**Driverless tracked orchard sprayer**

**Who needs it**
- Growers and spraying contractors, who buy through farm-machinery dealers. Drivers are scarce, and nobody should sit in the spray.

**What it is**
- A diesel-electric, air-assisted sprayer on tracks that follows a planned route alone. We plan 300 a year.

**Spraying**
- 500 L of spray and 30 L of rinse water
- 60 L/min at 1.3 MPa; pressure circuit rated 2.5 MPa
- Band at least 12 m wide and 4.5 m high; each side shuts off separately
- No more than 20 L left in the tank on a 10 degree slope
- Takes dealers' standard G1/4 nozzles

**Driving**
- At least 4 km/h on the level; works on 10 degree slopes with a full tank
- Keeps within 60 mm of its route
- Six hours on one filling of fuel
- 14 kW of electric power; storage rated 83.7 V, to suit dealers' service equipment

**Size and ground**
- At most 3,150 mm long, 1,450 wide and 1,600 high
- At least 160 mm clear between the tracks
- At most 35 kPa mean ground pressure, full
- At most 1,250 kg empty, for the usual trailer
- Towed and lashed by shackles with 22 mm pins

**Safety and environment**
- Stops within 0.5 m from full speed, also downhill
- Openings at moving parts to ISO 13857
- The front takes a 5 kN push against a post without lasting damage
- IP55; air to 40 °C; mud, dust and spray chemicals

**Our shop**
- We machine, cut and form sheet and tube, weld, coat and assemble. Suppliers offer castings, forgings, extrusions, pressings, plastic and rubber mouldings, composites, gears, springs and electronics.

---

**What the machine must carry and pull**

My estimate of the empty mass is 1,406 kg. With 530 kg of liquid that makes 1,936 kg, or 19.0 kN. With rolling resistance at 8 %, a 10 degree slope takes 19.0 × (0.174 + 0.08) = 4.8 kN. A skid turn on soil with a friction of 0.6 is the harder case.

**1. Track width from ground pressure**

The end rollers stand 1,470 mm apart. Tracks 180 wide would press with 19.0 kN / (2 × 0.18 × 1.47) = 36 kPa, which is over the limit. Tracks 230 wide give 28 kPa. I take a standard 230 × 72 rubber track with 60 links.

**2. The spray tank goes on top, ahead of the engine**

Between the tracks the hull is 720 wide and 419 high inside, so 500 L would fill 1.66 m of its length and push out drives and pump. The tank therefore stands over the deck, with the electrics beneath it. Generator set and fan lie behind it and balance it.

The engine lies across the machine. Generator, engine and radiator measure 925 mm in a row, and only 576 is free between the bay's front and the side tanks. Set lengthways, they would make the machine about 3,190 long.

**3. One gearmotor per track, at the front**

- Pitch radius: 13 × 72 / 2π = 149 mm.
- Climbing 10 degrees: 2.41 kN × 0.149 = 359 Nm per sprocket. A 3.5 kW motor through 38:1 gives 390 Nm continuously.
- Turning on the level: 0.6 × 19.0 × 1.47 / 4 = 4.2 kNm. With tracks 1 m apart and rolling added, that is about 740 Nm. On the full slope it becomes 983 Nm, or 998 with 29 kg of fuel. Reducer and motor peak at 1,000 Nm.
- Speed: 3,000 / 38 = 79 rpm, or 4.4 km/h.

Motor, brake and encoder are 228 long, which leaves 132 mm per side for a reducer. A flat offset reducer of 105 fits.

Track pull must stay off the gears. The sprocket shaft, 42CrMo4, runs in two 30209 bearings in its own iron housing. With the idler pushed fully back, track tension and peak drive add up to 19.3 + 6.7 = 26.0 kN. At 53 mm beyond the outer bearing's middle this bends the 45 mm journal with 154 MPa; torsion makes it 182, against a yield of at least 550. Fatigue at the shoulder has yet to be worked out. A 12 mm doubler, a floor plate and a cross tube lead the load into both hull sides.

**4. Running gear that gives way to stones**

Each side has six ground rollers, two of them on a bogie that rocks 6 degrees, and one carrier roller. The idler slides 60 mm against a spring: 40 mm × 193 N/mm = 7.7 kN of preload. Rollers and idlers share 6205 bearings and cassette mud seals.

**5. A plastic tank on a steel floor**

A welded steel tank would need many seams for its flutes, recess and slopes. Rotomoulded HDPE, 7 mm thick, makes them in one piece and suits 300 a year. Its floor falls 60 mm to a sump. HDPE creeps under steady load, so a steel tray and rim on six ribs and eight posts carry the floor. The posts stand over the hull sides. The skirt below is a separate moulding that slides off to bare the electrics.

**6. Air and spray**

- A 750 mm axial fan draws air through the rear guard. A cone turns it outward past two arcs with six 5 L/min nozzles each: 60 L/min.
- The fan takes an estimated 22 Nm for 6 m³/s; its motor is rated 30 Nm.
- Held only by its face, the motor would hang from the spun cone. A bearer between the fan posts holds its tail too.
- Each moulded blade has a lip in the hub's groove, so its pull doesn't rest on the screws alone.
- The pump gives 72 L/min: 60 for the nozzles, 11 for the agitator. At 2.5 MPa it needs about 38 Nm. Its motor gives 14 Nm × 3 through the belt, 42 Nm.

**7. Power, leads and hoses**

Spraying takes 6.1 kW for the fan, 2.1 for the pump and 0.6 at 12 V. Of 14 kW, 5 remain for the tracks. A supercapacitor pack covers the peaks of turns.

- 14 kW at 76 V is 184 A, in 50 mm² cable. Rectifier and controllers lose 1,000 W into a 0.025 K/W sink, which warms by 25 K.
- The generator's and fan's cables run along the left of the deck, the 12 V and resistor leads along the right, and signals mostly above them, through grommeted combs.
- Suction hoses from the spray tank have a 32 mm bore, the rinse feed and the pressure hoses 19. The spray hoses hang from the deck, clear of the belt.
- Stop buttons, radars, safety edges and brake-release switches open one two-channel relay. It drops the contactors, applies the brakes, shuts the valves and stops the engine.

**8. Guards and bumper**

The fan's inlet slots are 8 mm wide, about 80 mm from the blades. Its outlet slots are 12 mm wide, about 120 mm away. ISO 13857 asks for 20 and 100 mm. Slots of 10 and 20 mm would need 80 and 120, and leave no real reserve. What the narrow slots cost in air is to be tested. A 4 mm plate welded behind the bumper tube makes the two one deep beam.

**Making**

- Frame, panels, guards: laser-cut, bent or sawn steel; powder coated after welding. S355 where loads are high.
- Rollers, idlers, sprockets, hub housings: sand-cast ductile iron, turned at the seats.
- Fan hub: cast A356, turned all over, then balanced with its blades.
- Blades: injection-moulded PA6-GF30; 2,700 a year justify the tool.
- Tank, skirt, shroud, fuel and rinse tank: rotomoulded HDPE. The last two share a mould.
- Nozzle arcs: bent stainless tube, pickled after welding.
- Bought: tracks, engine, motors, reducers, pump, valves, bearings, electrics, sensors.

**Assembly and service**

1. Weld and coat the frame.
2. Fit rollers, bogies, idlers, gearmotors, hubs and sprockets, then bumper and hatch.
3. Fit power electronics and control box.
4. Lower on the tank with its cradle.
5. Fit bulkheads, fan unit, side tanks and battery, then the generator set from above.
6. Raise the belly pan with pump and valves, and clamp the hoses; those at pump, valves and rinse tank are reached through three service openings.
7. Slide on the skirt; fit roof, doors and panels; put on the tracks.

Both filters hang outside under the tail, where a hand reaches them.

**Check against the brief**

| Target | Verdict |
|---|---|
| 500 L and 30 L | Met on paper: about 550 and 35 L inside; measure the first mouldings |
| 60 L/min at 1.3 MPa | Met with the agitator shut: pump 72, nozzles 60. Its 11 leave only 1; if the measured flow falls short, it needs smaller jets |
| Circuit 2.5 MPa | To be tested; hoop stress in the arcs is 13 MPa |
| Spray band | To be tested |
| Separate sides | Met: a valve each |
| 20 L left on 10 degrees | Estimated 1 to 14 L; to be tested |
| G1/4 nozzles | Met: 12 bosses threaded G1/4 |
| 4 km/h | Met: 4.4 |
| 10 degree slope | Torque not shown: 359 of 390 Nm straight up and 998 of 1,000 in a turn, on assumed friction; this, the track's hold on the sprocket and about 3 km/h while spraying are to be tested |
| 60 mm from route | To be tested |
| Six hours | About 35 L at 4.8 L/h is 7 hours; to be tested |
| 14 kW, 83.7 V | Met: generator rated 14 kW; 31 cells × 2.7 V |
| Length, width, height | Met: 2,844, about 1,307 over the latches, 1,450 |
| Clearance 160 mm | Met: 178 under the pump motor's bolts |
| 35 kPa | Met: 28 |
| 1,250 kg empty | **Missed: 1,406 estimated** |
| Shackles | 22 mm pins fit the 26 mm eyes; work out their strength in towing and lashing |
| Stop in 0.5 m | About 0.4 m downhill; to be tested |
| ISO 13857 | Fan slots met: about 80 and 120 mm to the blades, where 20 and 100 are asked; the engine bay's openings are to be tested |
| 5 kN push | Met in bending: 200 MPa at the corner, against 235; denting of the tube to be tested |
| IP55, 40 °C | To be tested, also with mud, dust and chemicals; check the EPDM hoses against spray oils |

Weak spots that stay open:

- The excess mass lies mostly in hull, running gear and cradle.
- Turning on a full slope with a full tank leaves almost no torque in reserve. Unless less mass and a trial on soil show enough, reducer and motor must be stronger.
- With the drive at the front, forward pull loads the idler too. In a turn with a full tank, 2 × 5.0 kN on the level overcome the 7.7 kN preload and push it back about 12 mm; on the full slope 2 × 6.6 kN push it back about 28 mm. Whether the slack track then jumps teeth is to be tested; if so, the spring needs more preload.
- At full recoil the spring gives 19.3 kN, more than the 15.6 kN static rating of the idler's two bearings. They must grow, for example to 6305 with 23.2 kN a pair.
- The fan works at 32 to 40 Hz, between estimated resonances at 27 and 50 Hz. Measure both before release; if either falls in that range, change the posts' stiffness.
- Large laser-cut panels need their edges brushed by hand before coating.

**To do next**

The model that follows doesn't have this change yet, and it holds up the release.

Take 156 kg out of hull, running gear and cradle, and work out the strength of each lightened part again. If that much can't be found, the question to the buyer is whether a stronger trailer will do.

design.py (build123d, millimetres) builds the pieces and their assembly, and ends with product, the parts list, where each made piece names the folder of its shop programs. Its other words: bodies: what moves as one, the first standing still; joins: how the copies of a body hold; joints: a tree, each at 0 in the pose drawn; stops: copies that meet at the end of a range; loops: pins that close a linkage; couples: gears, screws, belts and cables; springs: their two ends; cables: drawn only; order: each copy with the way it comes from, and how far; show: about six seconds of the product at work; bends: pressed aside as the other moves; carries: the load of its use; yearly: how many are made in a year; spec: the ratings, loads, sizes and flows of such a product; drives: what moves each axis; tools: tool points with their payload. Part 1 of 7:

FILE: design.py
"""Driverless tracked orchard sprayer: 500 L, diesel-electric, air-assisted. x runs from the nose to the fan; -y is its left."""

import functools
import math
from itertools import pairwise

from build123d import *


X, Y, Z = Vector(1, 0, 0), Vector(0, 1, 0), Vector(0, 0, 1)
SIDES = (-1, 1)
CUT = Mode.SUBTRACT

# Stock thicknesses, and clearance holes by thread
PANEL, SHEET, FLOOR, PLATE, CHANNEL, HULL_T, HEAVY, FOOT_T, THICK = 1.5, 2, 3, 4, 5, 6, 8, 10, 12
CLEAR = {3: 3.4, 4: 4.5, 5: 5.5, 6: 6.6, 8: 9, 10: 11, 12: 13.5, 20: 22}
PRESS, BUSH_PRESS = 0.02, 0.05  # interference of bearing seats, which have shoulders, and of bushes
CLINCH_HOLE = {4: 5.4, 5: 6.4, 6: 8.7}

# Deck and hull
DECK, DECK_HALF, NOSE_X, NOSE_HALF, TAIL_X, CORNER_ANGLE = 610, 620, -1090, 425, 1090, 60
SHOULDER_X = NOSE_X + (DECK_HALF - NOSE_HALF) / math.tan(math.radians(CORNER_ANGLE))
TUBE_W, TUBE_H, TUBE_WALL = 40, 60, 3
DECK_UNDER = DECK - FLOOR
TUBE_UNDER, TUBE_Z = DECK_UNDER - TUBE_H, DECK_UNDER - TUBE_H / 2
DECK_TUBES = (-830, -480, 170, 720, TAIL_X - TUBE_W / 2)
HULL_IN, HULL_FLOOR, HULL_FRONT, HULL_HEEL, HULL_REAR, HULL_KNEE, APRON_Z = 360, 188, -1000, 740, 950, 420, 425
HULL_WALL_X, REAR_X = DECK_TUBES[1] - TUBE_W / 2 - FLOOR, HULL_REAR - 8
REAR_LINE = [(HULL_HEEL - 8, HULL_FLOOR + 2), (REAR_X, HULL_KNEE + 2), (REAR_X, DECK_UNDER)]
COVER_W, COVER_H, COVER_LAP, COVER_Z = 520, 160, 28, 340  # the service openings
COVER_SCREWS = [(u * (COVER_W / 2 + 15), v * (COVER_H / 2 + 15)) for u in (-1, 0, 1) for v in SIDES]
HULL_OUT, HULL_MID = HULL_IN + HULL_T, HULL_IN + HULL_T / 2
AXLE_TUBES, AXLE_TUBE_W, AXLE_TUBE_H = (-480, 600), 100, 40
DRIVE_FLOOR, DRIVE_TUBE = (-950, -690), (-725, 432)  # under and over the reducers, they take the sprockets' overhung pull
TOW_D, TOW_FRONT, TOW_REAR = 26, (-1078, 511), (1010, 525)  # eyes for shackles, to tow and to lash
PAN_LUG, PAN_LIP, PAN_HALF, PAN_COVER = 30, 50, HULL_IN - 1 - FLOOR, (130, -45)
PAN_RIB_H, PAN_RIB_ENDS = 30, (-160, 515)  # the ribs under pump and motor start on a cross rib between the pan's lips
PAN_BOLTS = [(x + e * (AXLE_TUBE_W + PAN_LUG) / 2, y) for e, x in zip(SIDES, AXLE_TUBES) for y in (-300, 0, 300)]
PAN_BOLTS += [(AXLE_TUBES[1] - (AXLE_TUBE_W + PAN_LUG) / 2, y) for y in (80, 220)]  # at the ribs' rear ends
PAN_LIP_BOLTS = [(AXLE_TUBES[0] + AXLE_TUBE_W / 2 + PAN_LUG, s * 335) for s in SIDES]  # at the lips' front ends
BUMPER_X, BUMPER_HALF, BUMPER_Z, BUMPER_END, BUMPER_D, BUMPER_WALL, BUMPER_BEND = -1196, 606, 570, -1010, 38, 2.5, 76
BUMPER_BOLTS = [(-970, 510), (-910, 510)]
BUMPER_STAY_X, EDGE_END, EDGE_DEPTH = -1035, -1060, 20

# Running gear. The track is a standard 230 x 72 rubber track with 60 links
TRACK_Y, TRACK_W, LINKS, LINK_PITCH, CARCASS, LUG, HORN = 500, 230, 60, 72, 20, 18, 22
SPROCKET_X, SPROCKET_Z, SPROCKET_ROOT, SPROCKET_TIP, SPROCKET_W, TEETH = -785, 285, 142, 161, 22, 13
SPROCKET_PCD, SPROCKET_PILOT, SPROCKET_WEB, SPROCKET_HUB = 100, 60, 20, 68
CORD = TEETH * LINK_PITCH / math.tau - SPROCKET_ROOT
ROLLER_D, ROLLER_W, WAIST_D, WAIST_W, WAIST_DRAFT = 110, 120, 60, 70, 3
SINK = 1  # the loaded rollers press into the rubber
ROLLER_Z = LUG + CARCASS + ROLLER_D / 2 - SINK
FIXED_ROLLERS = (-620, 210, 530, 850)
BOGIE_X, BOGIE_Z, BOGIE_ARM, BOGIE_SWING, BOGIE_EAR = -215, 146, 145, 6, 130
CARRIER_X, CARRIER_Z = 130, 363
IDLER_X, IDLER_Z, IDLER_D, IDLER_RIM, IDLER_HUB = 900, 305, 204, 24, 76
IDLER_WEB = [(IDLER_HUB / 2 + 2, 7, 8), (IDLER_D / 2 - 22, 7, 4), (IDLER_D / 2 - 17, IDLER_RIM / 2, 3)]
BEAM_TOP, BEAM_EDGE, BEAM_FRONT, BEAM_REAR, BEAM_IN, BEAM_BEND = 235, 68, -600, 890, 162, 10
BEAM_HOLES, BEAM_HOLE_D, BEAM_HOLE_Z = (-545, -20, 265, 430, 595, 760), 56, 165
STRUT_FOOT, STRUT_LENGTH, STRUT_W, STRUT_ANGLE = -250, 360, 195, 17
BEAM_RIB_H = 70
AXLE_D, AXLE_COLLAR, AXLE_END_D, FORK_IN, AXLE_TAP = 25, 31, 18, 126, 32
AXLE_SHORT, AXLE_FIT, END_PLAY = 1, 0.03, 0.25  # the bolts clamp the sleeves on the axle's shoulders, and the inner rings float
WHEEL_BORE, WHEEL_NECK, BEARING_W, SEAL_W, SEAL_D = 52, 46, 15, 10, 32  # bearing 6205-2RS C3, cassette seal 32 x 52 x 10
BEARING_SEAT = ROLLER_W / 2 - SEAL_W - BEARING_W
AXLE_SHOULDER = BEARING_SEAT + BEARING_W + END_PLAY
PIVOT_D, PIVOT_BORE, PIVOT_LENGTH, PIN_D, BUSH_D, BUSH_L, BUSH_SEAT = 50, 30, 157, 24.9, 32, 30, 39
PIVOT_SEAL_D, PIVOT_SEAL_W, THRUST_T, GREASE_WAY_D = 35, 7, 2, 30
RECOIL, FORK_X, SLIDE_X, SLIDE_W, GUIDE_W, GUIDE_L = 60, 760, 602, 90, 100, 85
ANCHOR_X, ANCHOR_T, GUSSET_H = 222, 15, 40  # both nuts stand clear of the carrier roller and over the gussets, for a spanner from the side
SHOE_X, SHOE_L, SHOE_LIP, SHOE_PLAY, WEAR_W, WEAR_T, WEAR_Y = 835, 100, 42, 1.5, 28, 10, 56  # the fork rides on the beam beside its idler
WEAR_SCREWS = [(-30, WEAR_Y), (30, WEAR_Y)]
SPRING_D, SPRING_WIRE, SPRING_FITTED, SEAT_T, SEAT_BORE, ROD_L = 88, 16, 260, 10, 21, 460  # 7.7 kN of preload
GUIDE_FOOT = (GUIDE_W, IDLER_Z - GUIDE_W / 2 - BEAM_TOP)
SPRING_X = SLIDE_X - THICK - SPRING_FITTED

# Final drive, measured outward from the inside of the hull; bearings 30209, seal 60 x 85 x 8
HUB_D, HUB_L, HUB_FLANGE_D, HUB_FLANGE_T, HUB_PCD, HUB_BORE, HUB_NECK, HUB_SEATS = 110, 110, 190, 14, 160, 85, 74, (37, 77)
HUB_WALL, HUB_SHORT = HULL_T + THICK, 1  # hull side and doubler; the spigot stops short of the reducer, so that the bolts clamp them
DOUBLER = [(-885, HULL_FLOOR, 20), (-640, HULL_FLOOR, 20), (-640, 385, 30), (-675, 420, 30), (-830, 420, 40), (-918, 335, 40), (-918, 235, 40)]
TAPER_W, JOURNAL_D, SEAL_LAND, LOCK_NUT_W = 20.75, 45, 60, 10
SHAFT_D, SHAFT_FLANGE_D, SHAFT_FLANGE_T, SHAFT_STEP, KEY_W, KEY_H, KEY_L, KEY_DEPTH = 40, 128, 16, 3, 12, 8, 80, 5
SHAFT_FACE = TRACK_Y - HULL_IN - SPROCKET_WEB / 2
REDUCER_W, REDUCER_RATIO, MOTOR_DX, MOTOR_DZ, MOTOR_PCD = 105, 38, -137, 35, 165
MOTOR_L, BRAKE_L, ENCODER_L = 165, 45, 18  # the encoders leave room to draw either motor off its reducer

# White body. Stations: z, x of the nose, x and y of the nose's corner, x and y of the shoulder
CREASE, BODY_HALF, BODY_REAR, CROWN, CROWN_R, CORNER_R, ROOF_EDGE_R = 915, 640, 195, 1335, 5000, 130, 55
SKIRT_STATIONS = [(DECK, -1105, -1085, 430, -965, DECK_HALF), (CREASE, -1115, -1090, 430, -965, BODY_HALF)]
TANK_STATIONS = [SKIRT_STATIONS[1], (1010, -1102, -1070, 425, -950, 617), (1150, -1058, -1014, 405, -905, 583), (1345, -978, -925, 370, -830, 535)]
TANK_WALL, TANK_EDGE_R, TANK_FOOT_R, SKIRT_WALL, SKIRT_EDGE_R = 7, 18, 14, 4, 10
SKIRT_GAP, STRIP_INSET, STRIP_W = 8, 16, 12  # room for both mouldings' scatter and the floor's sag, filled by a white strip
STRIP_PINS, STRIP_PIN_D, STRIP_BARB = 13, 5, 0.6
SKIRT_ROOM = [(-1040, 0), (-1040, 340, 40), (-880, 520, 60), (300, 520)]
ARCH = [(366, DECK - 50), (352, 700, 600), (306, 872, 110), (0, 882, 1500)]
VISOR = [(0, 1032, 900), (322, 1050, 70), (388, 1212, 36), (0, 1272, 1500)]
VISOR_FLOOR, VISOR_T, VISOR_SET, VISOR_GAP = -915, 3, 4, 4
POCKET_X, POCKET_W, POCKET_H, POCKET_Z, POCKET_DRAFT = -965, 250, 122, 1124, 5
VISOR_SCREWS = [(y, POCKET_Z + z) for y in (-85, 85) for z in (-25, 25)]
LAMP_Y, LAMP_Z, LAMP_D, LAMP_L = 296, 1128, 80, 117
CAMERA_Z, CAMERA_W, CAMERA_H, CAMERA_L, CAMERA_SEAT, CAMERA_SCREW_Y = 1222, 140, 18, 111, 90, 55
FILLER_X, FILLER_TOP, NECK_D, FILLER_D, RING_D, LID_D, LID_PCD, LID_PIN = -650, 1347, 440, 350, 450, 380, 394, (208, 24)
BEACON_AT, LEVEL_AT, ANTENNA_Y, ANTENNA_X = (-165, 0), (-85, 190), -200, (-90, 800)
STOP_NOTCH = (105, 465, 1185)  # its front, inner and lower face
WORK_LAMP_AT, NOTCH_W, NOTCH_H, NOTCH_DEPTH = (-1022, 512), 205, 108, 62
BEZEL_SET, BEZEL_FOOT, BEZEL_HOLE, WORK_LAMP, WORK_LAMP_V, LAMP_SCREWS = 4, 52, 40, (124, 78, 44), 52, [(-80, 24), (80, 24)]
SUMP_X, SUMP_L, SUMP_W, SUMP_Z, SUMP_R, SUMP_LEDGE = -345, 240, 400, 825, 25, 45
HOPPER_TOP, HOPPER_FALL, HOPPER_R = (-850, 120, 430, CREASE), 60, 60  # the floor falls to the sump, and leaves under 3 % of the load on a slope of 10 degrees
HOPPER_FOOT = (SUMP_X - SUMP_L / 2 - SUMP_LEDGE, SUMP_X + SUMP_L / 2 + SUMP_LEDGE, SUMP_W / 2 + SUMP_LEDGE, CREASE - HOPPER_FALL)
STEM_L, JET_D, JET_ANGLE, G12 = 70, 1.2, 30, (20.96, 1.814)  # the agitator's jets take 11 L/min at 1.3 MPa, on a G1/2 stem
GASKET_T, GASKET_SET, FITTING_D = 2.4, 2, 50  # the agitator's fitting, and its gasket when free and when squeezed
FLUTES, FLUTE_W, FLUTE_DEPTH = (-380, -190, 0, 190, 380), 50, 45  # they stiffen the rear wall, and the roof's leads climb in them
LEAD_TIES = [(y + e * 8, z) for y in (ANTENNA_Y, BEACON_AT[1], LEVEL_AT[1]) for e in SIDES for z in (930, 1110, 1280)]  # holes in the bulkhead
DUCT, DUCT_REAR, ROOF_DUCT_L, BEACON_DUCT_L = (16, 12, 2), BODY_REAR - FLUTE_DEPTH - 20, 170, 240  # they cover the leads on the roof
PORT_X, SUCTION_Y, OUTLET_D, PORT_D, CONDUIT_AT, CONDUIT_D = -290, -140, 44, 32, (-952, -200), 32
INSERT_D, INSERT_L = {6: 12, 8: 16, 10: 20}, {6: 12, 8: 13, 10: 16}  # stems of the spin-welded bosses
INSERT_FLANGE, INSERT_T, INSERT_THREAD = {6: 26, 8: 34, 10: 36}, 5, {6: 14, 8: 15, 10: 18}
SKIRT_BOLTS = [(x, s * 552) for s in SIDES for x in (-740, -300, 90)]
SKIRT_FOOT = DECK + INSERT_T

# Tank cradle. A tray and its rim carry the whole floor, on ribs that lie outward of these faces
END_RIBS, MID_RIBS = (HOPPER_TOP[0] - 1, HOPPER_TOP[1] + 1), tuple((top + foot) / 2 for top, foot in zip(HOPPER_TOP[:2], HOPPER_FOOT))
SUMP_RIBS, RIB_H, RIB_LUG = (HOPPER_FOOT[0] + 10, HOPPER_FOOT[1] - 10), 45, 828
CRADLE_TUBE, CRADLE_TOP, CRADLE_HALF, FOOT_W = 40, 878, 510, 50
CRADLE_POSTS = sorted(x for e, end, sump in zip(SIDES, END_RIBS, SUMP_RIBS) for x in (end - e * CRADLE_TUBE / 2, sump + e * (FLOOR + CRADLE_TUBE / 2)))
RIM_INSET, RIM_UNDER, RIM_BAR_H, TRAY_PLAY, TRAY_SLIT = 32, CREASE - SHEET, 40, 5, 3
RIM_BAR = [(-1028, 0), (-1028, 335), (-876, CRADLE_HALF), (BODY_REAR - RIM_INSET, CRADLE_HALF)]
ARM_TOE = (-1001, -1010)  # under the rim bar
TANK_BOLTS, TANK_WASHER_D = [(x, s * 472) for x in (-790, 60) for s in SIDES], 60  # the tray locates the tank; its bolts only hold it down
FLOAT_D = INSERT_FLANGE[10] + 6  # the bosses float 3 each way, as the tank warms and cools
CRADLE_BOLTS = [(x, s * 405) for s in SIDES for x in (-700, -350, 0)]

# Nose hatch
LEAF_HOLES, LEAF_REACH, LEAF_PIN = (-16, 16), 32, 10
HATCH_PIN_X, HATCH_HINGE_Y, HATCH_GAP, HATCH_FOOT, LOCK_Z, LOCK_D, HATCH_FRAME_W = -1066, 200, 5, 8, 830, 20, 24
LEAD_HOLE = 12
HATCH_X, HATCH_PIN_Z = HATCH_PIN_X - LEAF_PIN, DECK + FOOT_T + LEAF_PIN
FRAME_TAB_Y, FRAME_TAB_W, HATCH_LIP = 344, 18, 325

# Engine bay. Its section: foot, crease, eaves, ridge
BAY_FRONT, EAVES_Y, EAVES_Z, RIDGE_Y, RIDGE_R, ROOF_LIP_R, BAY_FLANGE = 203, 548, 1303, 250, 100, 3, 32
BAY_SECTION = [(DECK_HALF, DECK), (BODY_HALF, CREASE), (EAVES_Y, EAVES_Z), (RIDGE_Y, CROWN)]
BAY_MID, BAY_L = (BAY_FRONT + TAIL_X) / 2, TAIL_X - BAY_FRONT
DOOR_TOP, DOOR_GAP, DOOR_HINGE_X, LATCH_X, DOOR_SWING = 62, 5, 340, 295, 111
GAS_U, GAS_TOP, GAS_FOOT, GAS_D, GAS_STROKE, GAS_SHOULDER, GAS_POST_D, GAS_TAP = 390, (520, 1269), (560, 1106), 15, 100, 16, 40, 16
MESH_HOLE, MESH_PITCH, MESH_HALF, MESH_LOW, MESH_HIGH, RIB_W, RIB_FOOT, RIB_HEAD, MESH_KNEE = 17, 22, 415, 38, 372, 30, 62, 250, 160
GRIP = [(44, 52, 8), (78, 128, 8)]
WINDOW_W, WINDOW_H, WINDOW_DOWN, WINDOW_SCREWS = 280, 88, 115, [(u, v) for u in (-145, 145) for v in (88, -58)]
PANEL_SCREWS, ROOF_SCREWS, SLOPE_SCREW, FLANGE_HOLE = (45, 260), (-150, 150), 100, 19
LATCH_PIN, LATCH_HOLES, KEEPER, KEEPER_HOLES = (-90, 11), (-115, -68), (9, 33, 10), (-8, 8)
BULKHEAD_SCREWS = [(BAY_FRONT + 20, y) for y in (-520, -200, 200, 520)]
STOP_AT, STOP_GLAND, STOP_GLAND_D = (505, 1226), -8, 16  # the leads enter the stop boxes from the bay

# Generator set, side tanks and battery
CRANK_X, CRANK_Z, ENGINE_Y, SKID_X, SKID_W, SKID_H, SKID_ENDS = 470, 850, -320, 160, 76, 38, (-400, 412)
MOUNT_Y, MOUNT_D, MOUNT_H, ENGINE_FEET, RADIATOR_Y = 320, 50, 42, (-200, 110), 380
CRANK_FLOAT = 0.1
BELL_PCD, BELL_PILOT = 333.4, 314.3  # flywheel housing SAE J617 No. 5
FLYWHEEL_PCD, FLYWHEEL_PILOT, FLYWHEEL_FACE, COUPLING_T, COUPLING_SEAT = 200, 215.9, 30, 9, 10  # flywheel SAE J620 No. 6.5
SKID_TOP = DECK + MOUNT_H + CHANNEL
MOUNTS = [(CRANK_X + a * SKID_X, s * MOUNT_Y) for a in SIDES for s in SIDES]
CORE_W, CORE_H, CORE_Z, RADIATOR_T, COOLER_D, COOLER_OUT = 420, 425, 267.5, 70, 384, 86  # the radiator's core and its fan
BAFFLE_X, BAFFLE_Y, BAFFLE_TOP, BAFFLE_GAP, BAFFLE_SEAL = 743, 424, 1309, 6, 12
BAFFLE_SCREWS, BAFFLE_STUDS, HAND_HOLE, HAND_HOLE_Z = [(x, BAFFLE_Y + 21) for x in (350, 620)], [(BAFFLE_Y - 24, z) for z in (760, 1180)], 120, 1235
BAFFLE_NOTCHES = [(597, 700, DECK, 622), (578, 700, 748, 855), (617, 700, 722, 960), (466, 492, 1280, CROWN)]  # for the panels' lips and the switch panel
EXHAUST_Y, EXHAUST_Z, SILENCER_X, SILENCER_ENDS = -25, 1215, 765, (-110, 250)
PIPE_D, PIPE_X, PIPE_END, PIPE_BEND, PIPE_TOP, PIPE_HOLE = 45, 875, 1020, 75, 1360, 70
CAN_X, CAN_Y, CAN_W, CAN_L, CAN_H, CAN_WALL, CAN_R, CAN_FILLER, CAN_FILLER_D = 900, 335, 242, 410, 400, 5, 30, (56, 135), 50
STRAP_W, STRAP_FOOT, STRAP_HOLE, RINSE_OUTLET, PICK_UP, PICK_UP_D = 40, 30, 19, (870, 260), (-60, 100), 20
BATTERY, LEDGE_W, LEDGE_H, CLAMP_X, POLES = (242, 175, 190), 10, 10.5, 960, (95, -55)
RAIL_HALF, RAIL_H, RAIL_Y = 500, 45, (-430, 0, 430)
STRAP_SCREWS = [*[(CAN_X, s * CAN_Y + e * (CAN_L / 2 + STRAP_HOLE)) for s in SIDES for e in SIDES],
                *[(CLAMP_X, e * (BATTERY[1] / 2 + STRAP_HOLE)) for e in SIDES]]
RAIL_SCREWS = [(CAN_X + e * (CAN_W / 2 + STRAP_HOLE), y) for e in SIDES for y in RAIL_Y]

# Pump and valves on the belly pan
PUMP_X, PUMP_MOTOR_X, PUMP_Z, PUMP_FACE, BELT_Y, PULLEYS, PULLEY_W, PULLEY_HUB = 420, 55, 320, 255, 280, (80, 240), 20, 40
PUMP_SHAFT, MANIFOLD_X, INLET_Z, OUTLET_Z, PUMP_PORT_Y = 24, 240, 275, 360, 60
PULLEY_BOSS, PULLEY_RIM, PULLEY_WEB, PUMP_KEY, FAN_KEY, KEY_RISE = 50, 22, 8, 8, 10, 3.3  # keys to DIN 6885
GROOVE_TOP, GROOVE_DEPTH, GROOVE_ANGLE, GROOVE_DATUM = 13, 14, 36, 2.75  # SPA groove
VALVE_X, VALVE_Z, VALVE_PITCH, VALVE_FIRST = PORT_X, 232, 58, -63
VALVE_Y = [VALVE_FIRST + k * VALVE_PITCH for k in range(7)]  # inlet, agitator, relief, rinse, flow meter, left, right
HOSE_Z, HANGER_X, HANGER_Y, HANGER_W = 490, (-130, 80, 290, 500), 260, 130  # the spray hoses hang from the deck, clear of the belt
BELT_GUARD, BELT_GUARD_ENDS = [(258, 452), (317, 452), (317, HULL_FLOOR), (346, HULL_FLOOR)], (-15, 545)
BELT_GUARD_SCREWS = [(x, 334) for x in (25, 265, 505)]
FILTER_X, FILTER_Z, FILTER_FEET, LARGE_GROMMET_D = 1020, 470, [(-25, 50), (25, 50)], 50  # the filters hang behind the hull, where a hand reaches them
FILTERS = {32: (-270, 42), 19: (-130, 30)}  # by hose: where the filter hangs, and how far its ports lie from there
PUMP_FEET = [(x, y) for x in (-60, 60) for y in (-30, -150)]
SLOT_WASHER_T = 1.6  # ISO 7089 washers bridge the slots in which the motor slides
SUCTION_FEET = [(0, -30), (0, 30)]
VALVE_FEET = [(-22, 0), (22, 0)]
HOSE_GRIP = 0.6
HOSE_BEND = {19: 110, 32: 130}  # by bore: the least radius to which the hose may be bent
RINSE_WAY = (640, -338)  # the rinse hose crosses the hull at this x, and runs forward at this y

# Fan
FAN_Z, FAN_D, BLADES, SHROUD_X, SHROUD_END, SHROUD_D, SHROUD_BORE, SHROUD_WALL, SHROUD_R = 900, 750, 9, 1320, 1578, 900, 760, 4, 22
BACK_X, POST_Y, POST_FOOT, POST_TOP, SLEEVE_D = TAIL_X + TUBE_H, HULL_IN - TUBE_W / 2, 520, 1130, 20
FAN_BOLTS = [(s * POST_Y, z) for s in SIDES for z in (-170, 170)]
CONE_T, CONE_H, CONE_TOP, CONE_FOOT, CONE_RIM, CONE_PCD, CONE_BEND = 2.5, 266, 150, 300, 345, 656, 15
VENTS, VENT_D, VENT_ROWS, BACK_HOLE = 30, 10, (25, 45, 65), 500  # the fan blows through them and over its motor; too small for a finger
FAN_SPIGOT, FAN_MOTOR_PCD, FAN_SHAFT = 130, 165, 38  # IEC B14 face
FAN_MOTOR_L, FAN_MOTOR_BOX, TAIL_BOLTS, SHIM_T = 235, 20, [(-80, 0), (80, 0)], 2  # the motor's tail is shimmed and bolted to a bearer
FAN_HUB_X, FAN_HUB_L, FAN_HUB_D, FAN_BOSS_D, FAN_DISC = 1432, 66, 280, 72, (24, 36)
BLADE_T, BLADE_BOLTS, RING_BORE = 4, (100, 125), 170
LIP_R, LIP_W, LIP_H, LIP_HALF, LIP_ROOT, LIP_PLAY, ROOT_SLEEVE_D = 116, 5.5, 5, 26, 1, 0.5, 9  # each blade pulls 2.5 kN, on a lip in the hub's groove
TRIM_SCREWS, TRIM_T = 128, 1.6  # their radius; washers under them balance the rotor to G6.3, 115 g mm
BLADE_PLAN = [(85, 26, 4), (145, 36, 40), (215, 60, 120), (368, 64, 22), (FAN_D / 2, 0, 300)]
BLADE_TWIST = [(145, 0), (152, 0.5), (180, 14), (215, 24), (270, 20), (340, 16), (420, 13)]  # radius and pitch: 6 m3/s for 22 Nm
STAY_PCD, STAY_D, STAY_TAP, SPACER_D = 830, 25, 20, 30
GUARD_D, GUARD_HUB, GUARD_EYE, GUARD_BAR, GUARD_SPOKES, SPOKE_W = 880, 70, 214, 3, 12, 8
INLET_SLOT, OUTLET_SLOT = 8, 12  # ISO 13857 asks for 20 and 100 to the blades, which are 80 and 120 away
REAR_EDGE_W, REAR_EDGE_H, TAIL_WAY, TAIL_WAY_D, TAIL_DRAIN_X = 16, 28, (0, -412), 18, 1500  # the tail's leads run through the shroud
BLANK_ANGLE, BLANK_FLAT = 36, 30  # the outlet is shut toward the ground
ARC_X, ARC_R, ARC_D, ARC_WALL, ARC_ENDS, ARC_BEND, ARC_LEAD, ARC_TAIL, LUG_HOLE = 1235, 375, 19, 1.5, (10, 160), 40, 40, 1125, 406
NOZZLE_ANGLES, LUG_ANGLES, LUG_T, BOSS_D, BOSS_H, BOSS_PIN = range(18, 129, 22), (29, 95, 150), 3, 20, 30, 12
G14, G14_CORE = (13.16, 1.337), 11.8  # G1/4 nozzle thread: diameter and pitch
BOSS_BORE, BOSS_FLOOR, BOSS_THREAD, BOSS_NECK, BOSS_DIP = 6, 14, 12, 8, 4.5
TAIL_L = 50

# Electrics. Modules: size along x, y and z, where they stand, and their sockets. A power socket takes one lead
SOCKET, BUS_SOCKET, MOTOR_SOCKET, GENERATOR_SOCKET = 16, 20, 30, 40  # for leads to 35 and of 50 mm2, and for cables of 3 x 25 and 3 x 35 mm2
HEAT_PLAN, HEAT_T = [(-768, 330, 10), (-440, 330, 10), (-440, 287, 10), (-324, 287, 10)], 10
HEAT_BOLTS = [(x, s * y) for x, y in ((-730, 318), (-610, 318), (-530, 318), (-345, 232)) for s in SIDES]
SINK_X, SINK_L, SINK_W, SINK_BASE, SINK_H, SINK_FAN_Y = -634, 250, 600, 7, 50, 140
SINK_SCREWS = [(SINK_X + x, y) for x in (-80, 80) for y in (-290, 0, 290)]
CONTROLLERS = [((130, 150, 58), (-698, y), [MOTOR_SOCKET, *[SOCKET] * 4]) for y in (-240, -80, 80, 240)]  # left track, fan, pump, right track
RECTIFIER = ((125, 580, 140), (-569, 0), [])  # all over the heat sink; its sockets are in its sides
POWER_X = -412
BUSBARS = [((170, 40, 40), (POWER_X, y), [BUS_SOCKET] * 6) for y in (-262, -144, -100, 18)]  # minus of source and drives, plus of drives and source
CONTACTORS = [((130, 70, 74), (POWER_X, y), [BUS_SOCKET, SOCKET, SOCKET, BUS_SOCKET]) for y in (-203, -41)]  # in the minus and in the plus
POWER_MODULES = {"Rectifier": RECTIFIER, "Precharge resistor": ((110, 36, 26), (POWER_X, 60), [SOCKET] * 4),
                 "Converter fuse": ((80, 28, 26), (POWER_X, 96), [SOCKET] * 2), "DC converter": ((120, 170, 48), (-437, 199), [SOCKET] * 5)}
ON_HEAT_PLATE = [*CONTROLLERS, *BUSBARS, *CONTACTORS, *POWER_MODULES.values()]
CAPACITOR = ((300, 480, 185), (-10, 0), [BUS_SOCKET] * 2)  # on the deck
BOX_X, BOX_Z, BOX_W, BOX_H, BOX_DEPTH, BOX_LIP, BOX_CORNER, ISOLATOR_H = -860, 730, 480, 200, 135, 22, 5, 20
FOAM_T, EARTH_STUD, EARTH_SCREWS = 3, (0, -80), [(-800, 0), (250, 20)]
BOX_FEET = [(x, s * 200) for s in SIDES for x in (-960, -890)]
BOX_MODULES = {"Navigation computer": ((130, 150, 62), (-160, 0), [SOCKET] * 5), "Satellite receiver": ((90, 70, 34), (-40, 45), [SOCKET] * 3),
               "Inertial unit": ((64, 50, 24), (-40, -50), [SOCKET]), "Safety relay": ((60, 170, 70), (45, 0), [SOCKET] * 8)}
BOARD_AT, BOARD_W, BOARD_H, BOARD_T, BOARD_INSET, BOARD_LIFT = (150, 0), 130, 100, 1.6, 5, 6
PLUGS = {"lamps": (-37, 39), "brakes": (-6, 39), "valves": (30, 39), "supply": (-45, -39), "computer": (20, -39), "relay": (43, -39)}  # on the board
GLAND_D, GLAND_W, GLAND_V = 25, 108, (-55, 0, 55)
BOX_GLANDS = [(v, GLAND_W) for v in GLAND_V]
GROMMET_D, DRIVE_WAY_X, MOTOR_WAY_Y, BRAKE_WAY_Y, PUMP_WAY, NOSE_WAY = 36, -790, 130, 290, (-400, 310), (-1025, -290)
DECK_GROMMETS = [*[(x, s * y) for s in SIDES for x, y in ((DRIVE_WAY_X, MOTOR_WAY_Y), (DRIVE_WAY_X, BRAKE_WAY_Y), PUMP_WAY)], NOSE_WAY,
                 *[(PORT_X, y) for y in VALVE_Y[1:4]]]
LANE_Y, LANE_Z, FAN_WAY, COMB_X, COMB_TAB = 470, (665, 725, 785), (-30, 850), (-600, -50), 40
FUSE_WAY_Z, RESISTOR_WAY, RESISTOR_Z, RESISTOR = 852, (90, 975), 1230, (540, 110, 46)
FRONT_GROMMETS = [*[(s * LANE_Y, z) for s in SIDES for z in LANE_Z], (LANE_Y, FUSE_WAY_Z)]
REAR_GROMMETS, BAFFLE_GROMMETS = [FAN_WAY, RESISTOR_WAY], [(LANE_Y, z) for z in LANE_Z[:2]]
# Behind the right door: width, height and depth, where they hang, the number of their sockets, and how far these lie from the wall
WALL_UNITS = {"Main fuse": ((80, 130, 80), (BAY_FRONT + SHEET, LANE_Y, 1010), 2, 53), "Master switch": ((100, 160, 60), (BAFFLE_X + SHEET, 492, 1135), 6, 22)}
EAR, SOCKET_PITCH, RESISTOR_EARS = 20, 16, [(s * (RESISTOR[0] / 2 + 25), 0) for s in SIDES]
CAGE_HALF, CAGE_LOW, CAGE_HIGH, CAGE_DEPTH, CAGE_LIP, CAGE_HOLE, CAGE_PITCH = 322, -90, 75, 54, 26, 8, 14  # the resistor's guard
CAGE_STUDS = [(s * (CAGE_HALF + 15), v) for s in SIDES for v in (-60, 45)]
RADAR, RADAR_EAR, RADAR_SCREWS = (84, 68, 22), 4, [(-52, 0), (52, 0)]
RADAR_Z, REAR_RADAR_Z, RADAR_WAY = 490, 410, (298, 535)  # the rear one hangs from the fan's guard, with nothing behind it


# ---------------------------------------------------------------- Sketches, features and places


def outline(*corners):
    """A face through corners (u, v), or (u, v, radius) where they are rounded."""
    with BuildSketch() as sketch:
        with BuildLine():
            FilletPolyline(*[c[:2] for c in corners], radius=[c[2] if len(c) > 2 else 0 for c in corners], close=True)
        make_face()
    face = sketch.face()
    return Sketch([face if face.normal_at().Z > 0 else -face])


def symmetric(half, about="v"):
    """The outline of these corners and of their mirror image in the u or v axis."""
    k = "vu".index(about)
    return outline(*half, *[(*c[:k], -c[k], *c[k + 1:]) for c in half[::-1] if c[k]])


def grown(sketch, by):
    return offset(sketch, by, mode=Mode.PRIVATE) if by else sketch


def inside(path, t):
    """The polyline t to the left of this one."""
    lefts = [(Vector(b) - Vector(a)).normalized().rotate(Axis.Z, 90) for a, b in pairwise(path)]
    shifts = [lefts[0], *((a + b) / (1 + a.dot(b)) for a, b in pairwise(lefts)), lefts[-1]]
    return [(p[0] + t * s.X, p[1] + t * s.Y) for p, s in zip(path, shifts)]


def bent(path, t, r=None):
    """The section of a sheet that lies to the left of path, with inside radius r at each bend, or that of a corner (u, v, radius)."""
    radii, path = [p[2] if len(p) > 2 else r or t for p in path[1:-1]], [p[:2] for p in path]
    left = [(Vector(b) - Vector(a)).cross(Vector(c) - Vector(b)).Z > 0 for a, b, c in zip(path, path[1:], path[2:])]
    near = zip(path, [0, *(radius + t * turn for radius, turn in zip(radii, left)), 0])
    far = zip(inside(path, t), [0, *(radius + t * (not turn) for radius, turn in zip(radii, left)), 0])
    return outline(*[(*p, radius) for p, radius in [*near, *list(far)[::-1]]])


def wrap(wheels, by):
    """The face within a band that runs anticlockwise round wheels (u, v, radius), so far outside them."""
    def touch(a, b):
        run = Vector(b[:2]) - Vector(a[:2])
        return run.normalized().rotate(Axis.Z, -math.degrees(math.acos((a[2] - b[2]) / run.length)))

    def point(wheel, way):
        return Vector(wheel[:2]) + way * (wheel[2] + by)

    with BuildSketch() as sketch:
        with BuildLine():
            for before, wheel, after in zip(wheels[-1:] + wheels[:-1], wheels, wheels[1:] + wheels[:1]):
                on, off = touch(before, wheel), touch(wheel, after)
                TangentArc(point(wheel, on), point(wheel, off), tangent=on.rotate(Axis.Z, 90))
                Line(point(wheel, off), point(after, off))
        make_face()
    return sketch.sketch


def circle_of(d, count, first=0):
    return [(d / 2 * math.cos(a), d / 2 * math.sin(a)) for a in (math.radians(first + 360 * k / count) for k in range(count))]


def corners_of(size, inset):
    return [(a * (size[0] / 2 - inset), b * (size[1] / 2 - inset)) for a in SIDES for b in SIDES]


def at(x, y, z, up=Z, along=None):
    """A place whose z axis points along up."""
    return Plane((x, y, z), x_dir=along or (Y if abs(up.X) > 0.9 else X), z_dir=up).location


def block(x0, x1, y0, y1, z0, z1, r=0, mode=Mode.ADD):
    """Feature: a block between these faces, with its edges rounded to r."""
    solid = Solid.make_box(abs(x1 - x0), abs(y1 - y0), abs(z1 - z0), Plane((min(x0, x1), min(y0, y1), min(z0, z1))))
    add(solid.fillet(r, solid.edges()) if r else solid, mode=mode)


def rod(d, start, way, length, mode=Mode.ADD):
    """Feature: a cylinder, or with CUT a bore."""
    add(Solid.make_cylinder(d / 2, length, Plane(start, z_dir=way)), mode=mode)


def holes(d, points, plane=Plane.XY, depth=THICK):
    """Feature: holes from points (u, v) of a plane, along its normal."""
    add([Solid.make_cylinder(d / 2, depth, Plane(plane.from_local_coords(p), z_dir=plane.z_dir)) for p in points], mode=CUT)


def turned(*profile, mode=Mode.ADD):
    """Feature: the outline (radius, z), revolved about z."""
    revolve(Plane.XZ * outline(*profile), Axis.Z, mode=mode)


def flange(a, b, height, t, lip=0, on=Plane.XY):
    """Feature: a flange bent up from the edge a to b of a flat that lies to its left, with a lip bent outward."""
    start = on.from_local_coords(a)
    run = on.from_local_coords(b) - start
    path = [(-t, 0), (2 * t, 0), (2 * t, height)] if not lip else [(-t, 0), (2 * t, 0), (2 * t, height - t), (2 * t + lip, height - t)]
    extrude(Plane(start, x_dir=run.cross(on.z_dir), z_dir=-run) * bent(path, t), run.length, dir=run.normalized())


def sharp_edges(part):
    sides = {}
    for face in part.faces():
        for edge in face.edges():
            sides.setdefault(edge, []).append(face.normal_at(edge @ 0.5))
    return [edge for edge, normals in sides.items() if normals[0].dot(normals[-1]) < 0.95]


def box_tube(w, h, wall, length, mitres=(0, 0)):
    """Feature: a hollow section along x, w along y. Mitred ends grow with y."""
    with BuildSketch(Plane.YZ) as hollow:
        RectangleRounded(w, h, 2 * wall)
        RectangleRounded(w - 2 * wall, h - 2 * wall, wall, mode=CUT)
    extrude(hollow.sketch, length / 2 + w * any(mitres), both=True)
    for end, mitre in zip(SIDES, mitres if any(mitres) else ()):
        split(bisect_by=Plane((end * length / 2, 0, 0), z_dir=(end, -math.tan(math.radians(mitre)), 0)), keep=Keep.BOTTOM)


def keyway(d, w, depth, z0, z1, mode=CUT):
    """Feature: a hub's keyway on the +x side of a bore d, or with ADD a shaft's key."""
    block(0, d / 2 + depth, -w / 2, w / 2, z0, z1, mode=mode)


def barb(d, start, way, length=40):
    """Feature: a hose tail for a bore of d."""
    rod(d, start, way, length)
    rod(0.75 * d, Vector(start) - way * 25, way, length + 25, CUT)


def tapped(d, points, depth, plane=Plane.XY, male=False, pitch=None):
    """The threads of a bought piece, from points (u, v) of a plane along its normal."""
    return [{"male": male, "d": d, "pitch": pitch or PITCH[d], "from": tuple(plane.from_local_coords(p)), "to": tuple(plane.from_local_coords((*p, depth)))}
            for p in points]


# ---------------------------------------------------------------- Standard parts

PITCH = {3: 0.5, 4: 0.7, 5: 0.8, 6: 1, 8: 1.25, 10: 1.5, 12: 1.75, 20: 2.5}
ACROSS = {3: 5.5, 4: 7, 5: 8, 6: 10, 8: 13, 10: 16, 12: 18, 20: 30}
HEX_HEAD = {6: 4, 8: 5.3, 10: 6.4, 12: 7.5}
NUT_H = {3: 2.4, 4: 3.2, 6: 5.2, 8: 6.8, 10: 8.4, 12: 10.8, 20: 18}
NYLON_NUT_H = {3: 4, 4: 5, 6: 7, 8: 9.2, 10: 11.4, 12: 14.4, 20: 24}
CLINCH_BODY = {4: (7.9, 2), 5: (8.7, 2), 6: (11, 4)}
CAP_HEAD = {3: (5.5, 2.5), 4: (7, 3), 5: (8.5, 4), 6: (10, 5), 8: (13, 6), 10: (16, 8)}
BUTTON_HEAD = {4: (7.6, 2.2, 2.5), 5: (9.5, 2.75, 3), 6: (10.5, 3.3, 4), 8: (14, 4.4, 5)}


def hexagon(across, z0, z1, mode=Mode.ADD):
    with BuildSketch(Plane.XY.offset(z0)) as sketch:
        RegularPolygon(across / 2, 6, major_radius=False)
    extrude(sketch.sketch, z1 - z0, mode=mode)


def make_hex_bolt(d, length):
    with BuildPart() as bolt:
        hexagon(ACROSS[d], 0, HEX_HEAD[d])
        rod(d, (0, 0, 0), -Z, length)
    return bolt.part


def make_cap_screw(d, length):
    head, key = CAP_HEAD[d]
    with BuildPart() as screw:
        turned((0, -length), (d / 2, -length), (d / 2, 0), (head / 2, 0), (head / 2, d), (0, d))
        hexagon(key, 0.45 * d, d, CUT)
    return screw.part


def make_button_screw(d, length):
    head, high, key = BUTTON_HEAD[d]
    with BuildPart() as screw:
        turned((0, -length), (d / 2, -length), (d / 2, 0), (head / 2, 0), (head / 2, 0.4 * high, 0.25 * high), (0.65 * key, high), (0, high))
        hexagon(key, 0.35 * high, high, CUT)
    return screw.part


def make_nut(d):
    with BuildPart() as nut:
        hexagon(ACROSS[d], 0, NUT_H[d])
        holes(d, [(0, 0)], depth=NUT_H[d])
    return nut.part


def make_nylon_nut(d):
    with BuildPart() as nut:
        add(make_nut(d))
        turned((d / 2, NUT_H[d]), (0.47 * ACROSS[d], NUT_H[d]), (0.4 * ACROSS[d], NYLON_NUT_H[d]), (d / 2, NYLON_NUT_H[d]))
    return nut.part


def make_shoulder_screw():
    with BuildPart() as screw:  # z = 0 lies on the shoulder's end
        turned((0, -11), (3, -11), (3, 0), (4, 0), (4, GAS_SHOULDER), (6.5, GAS_SHOULDER), (6.5, GAS_SHOULDER + 5.5), (0, GAS_SHOULDER + 5.5))
        hexagon(4, GAS_SHOULDER + 2, GAS_SHOULDER + 5.5, CUT)
    return screw.part


def make_stud(d, length):
    with BuildPart() as stud:
        rod(d, (0, 0, 0), Z, length)
    return stud.part


def make_ring(bore, d, length):
    """A washer, bush, seal or bearing ring, standing on z = 0."""
    with BuildPart() as ring:
        rod(d, (0, 0, 0), Z, length)
        holes(bore, [(0, 0)], depth=length)
    return ring.part


def make_pin(d, length):
    with BuildPart() as pin:
        rod(d, (0, 0, 0), -Z, length)
    return pin.part


def make_clinch_nut(d):
    shank, (body, high) = CLINCH_HOLE[d] / 2, CLINCH_BODY[d]
    with BuildPart() as nut:
        turned((d / 2, -0.9), (shank, -0.9), (shank, 0), (body / 2, 0), (body / 2, high), (d / 2, high))
    return nut.part


def make_insert(d):
    """A boss of HDPE round a blind stainless nut. Its flange is spin-welded onto the wall at z = 0, and seals the hole."""
    r, rim, length = INSERT_D[d] / 2, INSERT_FLANGE[d] / 2, INSERT_L[d]
    with BuildPart() as insert:
        turned((0, -length), (r - 1, -length), (r, 1 - length), (r, 0), (rim, 0), (rim, INSERT_T), (0, INSERT_T))
        rod(d, (0, 0, INSERT_T), -Z, INSERT_THREAD[d], CUT)
    return insert.part


def make_bobbin(d, height, thread, depth):
    """A rubber mount, tapped at both ends."""
    with BuildPart() as bobbin:
        turned((0, 0), (d / 2, 0), (d / 2, 3), (0.42 * d, height / 2, d / 2), (d / 2, height - 3), (d / 2, height), (0, height))
        rod(thread, (0, 0, 0), Z, depth, CUT)
        rod(thread, (0, 0, height), -Z, depth, CUT)
    return bobbin.part


def make_grommet(t, d=GROMMET_D, blind=False):
    """For a hole of d in a sheet from z = 0 down to -t."""
    r = d / 2
    with BuildPart() as grommet:
        turned((r - 3, 3), (r + 2, 3, 1), (r + 2, 0), (r, 0), (r, -t), (r + 1, -t), (r, -t - 3), (r - 3, -t - 3))
        if blind:
            rod(2 * r, (0, 0, 1), Z, 2)
    return grommet.part


# ---------------------------------------------------------------- Hull and deck, MIG welded

DECK_PLAN = [(NOSE_X, NOSE_HALF), (SHOULDER_X, DECK_HALF), (TAIL_X, DECK_HALF)]
NOSE_MITRE, SHOULDER_MITRE = (90 - CORNER_ANGLE) / 2, CORNER_ANGLE / 2
RIM_LINE = inside([(NOSE_X, 0), *DECK_PLAN], -TUBE_W / 2)  # the middle of nose tube, corner tube and sill
REAR_SLOPE = Vector(REAR_LINE[1]) - Vector(REAR_LINE[0])
COVERS = [at(HULL_WALL_X, 0, COVER_Z, -X),
          at(REAR_LINE[0][0] + REAR_SLOPE.X / 2, 0, REAR_LINE[0][1] + REAR_SLOPE.Y / 2, Vector(REAR_SLOPE.Y, 0, -REAR_SLOPE.X), Y),
          at(*PAN_COVER, HULL_FLOOR - FLOOR, -Z)]
FILTER_SCREWS = [(y + u, FILTER_Z + v) for y, _ in FILTERS.values() for u, v in FILTER_FEET]
FILTER_PORTS = {bore: [(y + s * reach, FILTER_Z) for s in SIDES] for bore, (y, reach) in FILTERS.items()}


def service_opening(plane):
    """Feature: the opening behind a service cover, and the holes of its clinch nuts."""
    with BuildSketch(plane) as opening:
        RectangleRounded(COVER_W, COVER_H, 30)
        with Locations(*COVER_SCREWS):
            Circle(CLINCH_HOLE[6] / 2)
    extrude(opening.sketch, FLOOR, both=True, mode=CUT)


def make_hull_side():
    with BuildPart() as side:
        extrude(outline((NOSE_X + TUBE_W, DECK_UNDER), (NOSE_X + TUBE_W, TUBE_UNDER - 40), (HULL_FRONT, APRON_Z, 30),
                        (HULL_FRONT, HULL_FLOOR, 50), (HULL_HEEL, HULL_FLOOR, 30),
                        (HULL_REAR, HULL_KNEE, 30), (HULL_REAR, 470, 30), (BACK_X - 6, POST_FOOT - 10, 10), (BACK_X - 6, DECK_UNDER)), HULL_T)
        for x in DECK_TUBES:  # notches locate the cross tubes
            block(x - TUBE_W / 2 - 0.2, x + TUBE_W / 2 + 0.2, TUBE_UNDER, DECK, 0, HULL_T, mode=CUT)
        for x in AXLE_TUBES:
            block(x - AXLE_TUBE_W / 2 - 0.2, x + AXLE_TUBE_W / 2 + 0.2, 0, HULL_FLOOR + AXLE_TUBE_H, 0, HULL_T, mode=CUT)
        drive = Plane((SPROCKET_X, SPROCKET_Z, 0))
        holes(HUB_D + 0.4, [(0, 0)], drive)
        holes(CLEAR[12], circle_of(HUB_PCD, 6), drive)
        holes(CLEAR[12], BUMPER_BOLTS)
        holes(TOW_D, [TOW_REAR])
        holes(GROMMET_D, [(CARRIER_X, CARRIER_Z)])  # lets a driver reach the carrier roller's bolt
    return side.part


def make_hub_doubler():  # welded on all round, it takes the sprocket's overhung pull into floor and cross tube
    drive = Plane((SPROCKET_X, SPROCKET_Z, 0))
    with BuildPart() as doubler:
        extrude(outline(*DOUBLER), THICK)
        holes(HUB_D + 0.4, [(0, 0)], drive)
        holes(CLEAR[12], circle_of(HUB_PCD, 6), drive)
    return doubler.part


def make_hull_front():
    with BuildPart() as front:
        block(-HULL_IN, HULL_IN, APRON_Z, DECK_UNDER, 0, FLOOR)
        holes(CLINCH_HOLE[5], RADAR_SCREWS, Plane((0, RADAR_Z, 0)))
    return front.part


def make_hull_wall():
    with BuildPart() as wall:
        block(-HULL_IN, HULL_IN, HULL_FLOOR + AXLE_TUBE_H, DECK_UNDER, 0, FLOOR)
        service_opening(Plane((0, COVER_Z, 0)))
    return wall.part


def make_hull_rear():
    with BuildPart() as rear:
        extrude(Plane.XZ * bent(REAR_LINE, FLOOR), HULL_IN, both=True)
        service_opening(Plane(COVERS[1]))
        for d, points in ((GROMMET_D, HOSE_GROMMETS), (LARGE_GROMMET_D, FILTER_PORTS[32]), (CLINCH_HOLE[6], FILTER_SCREWS)):
            holes(d, points, Plane.YZ.offset(REAR_X - FLOOR))
    return rear.part


def make_service_cover():
    with BuildPart() as cover:
        with BuildSketch():
            RectangleRounded(COVER_W + 2 * COVER_LAP, COVER_H + 2 * COVER_LAP, 12)
        extrude(amount=SHEET)
        holes(CLEAR[6], COVER_SCREWS)
    return cover.part


def make_axle_tube():
    with BuildPart() as tube:
        box_tube(AXLE_TUBE_W, AXLE_TUBE_H, PLATE, 2 * (TRACK_Y - BEAM_IN / 2 - CHANNEL))
    return tube.part


def make_drive_tube():
    with BuildPart() as tube:
        box_tube(AXLE_TUBE_W, AXLE_TUBE_H, PLATE, 2 * HULL_IN)
    return tube.part


def make_drive_floor():
    with BuildPart() as floor:
        block(*DRIVE_FLOOR, -HULL_MID, HULL_MID, 0, HULL_T)
    return floor.part


def make_pan_lug():
    with BuildPart() as lug:
        block(-PAN_LUG / 2, PAN_LUG / 2, -PAN_LUG, PAN_LUG, 0, THICK)
        holes(8, [(0, 0)])
    return lug.part


def make_deck_tube():
    with BuildPart() as tube:
        box_tube(TUBE_W, TUBE_H, TUBE_WALL, 2 * (DECK_HALF - TUBE_W))
    return tube.part


def make_sill():
    with BuildPart() as sill:
        box_tube(TUBE_W, TUBE_H, TUBE_WALL, math.dist(*RIM_LINE[2:]), (SHOULDER_MITRE, 0))
    return sill.part

def make_corner_tube():
    with BuildPart() as tube:
        box_tube(TUBE_W, TUBE_H, TUBE_WALL, math.dist(*RIM_LINE[1:3]), (NOSE_MITRE, SHOULDER_MITRE))
    return tube.part


def make_nose_tube():
    with BuildPart() as tube:
        box_tube(TUBE_W, TUBE_H, TUBE_WALL, 2 * RIM_LINE[1][1], (NOSE_MITRE, NOSE_MITRE))
    return tube.part


def make_fan_post():
    with BuildPart() as post:
        box_tube(TUBE_W, TUBE_H, TUBE_WALL, POST_TOP - POST_FOOT)
        holes(SLEEVE_D, [(FAN_Z + z - (POST_TOP + POST_FOOT) / 2, 0) for y, z in FAN_BOLTS if y > 0], Plane.XY.offset(-TUBE_H / 2), TUBE_H)
    return post.part


def make_post_sleeve():  # keeps the bolt from crushing the post
    return make_ring(CLEAR[10], SLEEVE_D, TUBE_H)


def make_motor_bearer():  # between the posts, it holds the fan motor's tail
    with BuildPart() as bearer:
        box_tube(TUBE_W, TUBE_H, TUBE_WALL, 2 * POST_Y - TUBE_W)
        holes(SLEEVE_D, TAIL_BOLTS, Plane.XY.offset(-TUBE_H / 2), TUBE_H)
    return bearer.part


def make_bearer_sleeve():
    return make_ring(CLEAR[10], SLEEVE_D, FAN_MOTOR_X - FAN_MOTOR_L - SHIM_T - TAIL_X)


def deck_nuts():
    return STRAP_SCREWS + RAIL_SCREWS + BULKHEAD_SCREWS + BAFFLE_SCREWS + EARTH_SCREWS + module_holes([CAPACITOR])


def make_deck():
    with BuildPart() as deck:
        extrude(symmetric(DECK_PLAN, "u"), FLOOR)
        with BuildSketch():  # the heat sink's window
            with Locations((SINK_X, 0)):
                RectangleRounded(SINK_L + 6, SINK_W + 6, 6)
        extrude(amount=FLOOR, mode=CUT)
        holes(GROMMET_D, DECK_GROMMETS)
        holes(LARGE_GROMMET_D, [(PORT_X, SUCTION_Y)])
        holes(70, [RINSE_OUTLET])
        holes(CLEAR[10], CRADLE_BOLTS + MOUNTS)
        holes(CLEAR[8], SKIRT_BOLTS)
        holes(CLEAR[6], BOX_FEET + HEAT_BOLTS + BEZEL_SCREWS)
        holes(CLEAR[5], [(HATCH_PIN_X + LEAF_REACH, s * HATCH_HINGE_Y + y) for s in SIDES for y in LEAF_HOLES])
        holes(CLINCH_HOLE[6], deck_nuts())
        with Locations(*[(x - s * FLOOR / 2, s * LANE_Y) for s in SIDES for x in COMB_X],
                       *[(x + FLOOR / 2, HANGER_Y) for x in HANGER_X]):  # slots locate the combs and the hangers
            Box(FLOOR + 0.4, COMB_TAB + 0.4, 2 * FLOOR, mode=CUT)
        with Locations(*[(HATCH_X + HULL_T / 2, s * FRAME_TAB_Y) for s in SIDES]):  # and the hatch's frame
            Box(HULL_T + 0.4, FRAME_TAB_W + 0.4, 2 * FLOOR, mode=CUT)
    return deck.part


def make_cable_comb():  # carries the three lanes of the harness
    with BuildPart() as comb:
        extrude(bent([(0, -32), (0, 38), (-25, 38)], FLOOR), LANE_Z[-1] + 32 - DECK)
        block(-FLOOR, 0, -COMB_TAB / 2, COMB_TAB / 2, -FLOOR, 0)
        holes(GROMMET_D, [(0, z - DECK) for z in LANE_Z], Plane.YZ.offset(-FLOOR))
    return comb.part


HANGER_WAYS = [*[(y, HOSE_Z) for y in VALVE_Y[-2:]], RADAR_WAY]


def make_hose_hanger():  # carries both spray hoses and the tail's leads
    left, right, foot = HANGER_Y - HANGER_W / 2, HANGER_Y + HANGER_W / 2, HOSE_Z - 28
    with BuildPart() as hanger:
        extrude(outline((left, foot, 25), (right, foot, 25), (right, DECK_UNDER), (HANGER_Y - COMB_TAB, DECK_UNDER), (left, HOSE_Z + 20, 25)), FLOOR)
        block(HANGER_Y - COMB_TAB / 2, HANGER_Y + COMB_TAB / 2, DECK_UNDER, DECK - 0.5, 0, FLOOR)
        holes(GROMMET_D, HANGER_WAYS)
    return hanger.part


def make_belly_pan():
    half = PAN_HALF - FLOOR
    front, rear = AXLE_TUBES[0] + AXLE_TUBE_W / 2 + 10, AXLE_TUBES[1] - AXLE_TUBE_W / 2 - 10
    nose = PAN_BOLTS[0][0] - 20
    with BuildPart() as pan:
        extrude(symmetric([(nose, half - 3, 10), (front, half - 3), (front, half), (rear, half), (rear, half - 3), (HULL_HEEL - 6, half - 3, 10)], "u"),
                FLOOR)
        flange((front, -half), (rear, -half), PAN_LIP, FLOOR)
        flange((rear, half), (front, half), PAN_LIP, FLOOR)
        holes(CLEAR[8], PAN_LIP_BOLTS + PAN_BOLTS + PUMP_BOLTS + VALVE_BOLTS)
        holes(CLEAR[6], BELT_GUARD_SCREWS)
        with BuildSketch():  # the motor slides to tighten the belt
            with Locations(*PUMP_MOTOR_BOLTS):
                SlotCenterToCenter(40, CLEAR[8])
        extrude(amount=FLOOR, mode=CUT)
        holes(CLEAR[10], [(-200, -250), (300, -250)])  # drains, ahead of the cross rib and behind it
        service_opening(Plane((*PAN_COVER, 0)))  # under the pump's valves and hose clamps
    return pan.part


def make_pan_rib():  # carries motor and pump, and takes the belt's pull between them
    front, rear = PAN_RIB_ENDS
    with BuildPart() as rib:
        extrude(outline((front, 0), (rear, 0), (rear, 8), (rear - 30, PAN_RIB_H), (front, PAN_RIB_H)), HULL_T)
    return rib.part


def make_pan_cross_rib():  # leads the ribs' and the valves' load into the pan's lips
    corner = FLOOR + 2  # clears the lip's bend
    with BuildPart() as rib:
        extrude(symmetric([(PAN_HALF - corner, 0), (PAN_HALF, corner), (PAN_HALF, PAN_RIB_H)]), HULL_T)
    return rib.part


def bumper_line():
    return [(BUMPER_END, -BUMPER_HALF), (BUMPER_X, -BUMPER_HALF), (BUMPER_X, BUMPER_HALF), (BUMPER_END, BUMPER_HALF)]


def make_bumper():
    with BuildPart() as bumper:
        with BuildLine() as line:
            FilletPolyline(*bumper_line(), radius=BUMPER_BEND)
        with BuildSketch(Plane(bumper_line()[0], z_dir=X)):
            Circle(BUMPER_D / 2)
            Circle(BUMPER_D / 2 - BUMPER_WALL, mode=CUT)
        sweep(path=line.line)
        for s in SIDES:
            rod(CLEAR[8], (BUMPER_STAY_X, s * (BUMPER_HALF - BUMPER_D), 0), Y * s, 2 * BUMPER_D, CUT)
    return bumper.part


def make_tube_plug():  # its ribs, 36 across when free, are drawn bent back in the tube
    bore = BUMPER_D / 2 - BUMPER_WALL
    ribs = [p for z in (-13, -9, -5) for p in ((bore - 2, z), (bore + 0.05, z + 0.5), (bore + 0.05, z + 1.5), (bore - 2, z + 2))]
    with BuildPart() as plug:
        turned((0, 0), (bore - 4, 0), (bore - 4, -15), (bore - 2, -15), *ribs, (bore - 2, 0), (BUMPER_D / 2, 0), (BUMPER_D / 2, 4, 2), (0, 4))
    return plug.part
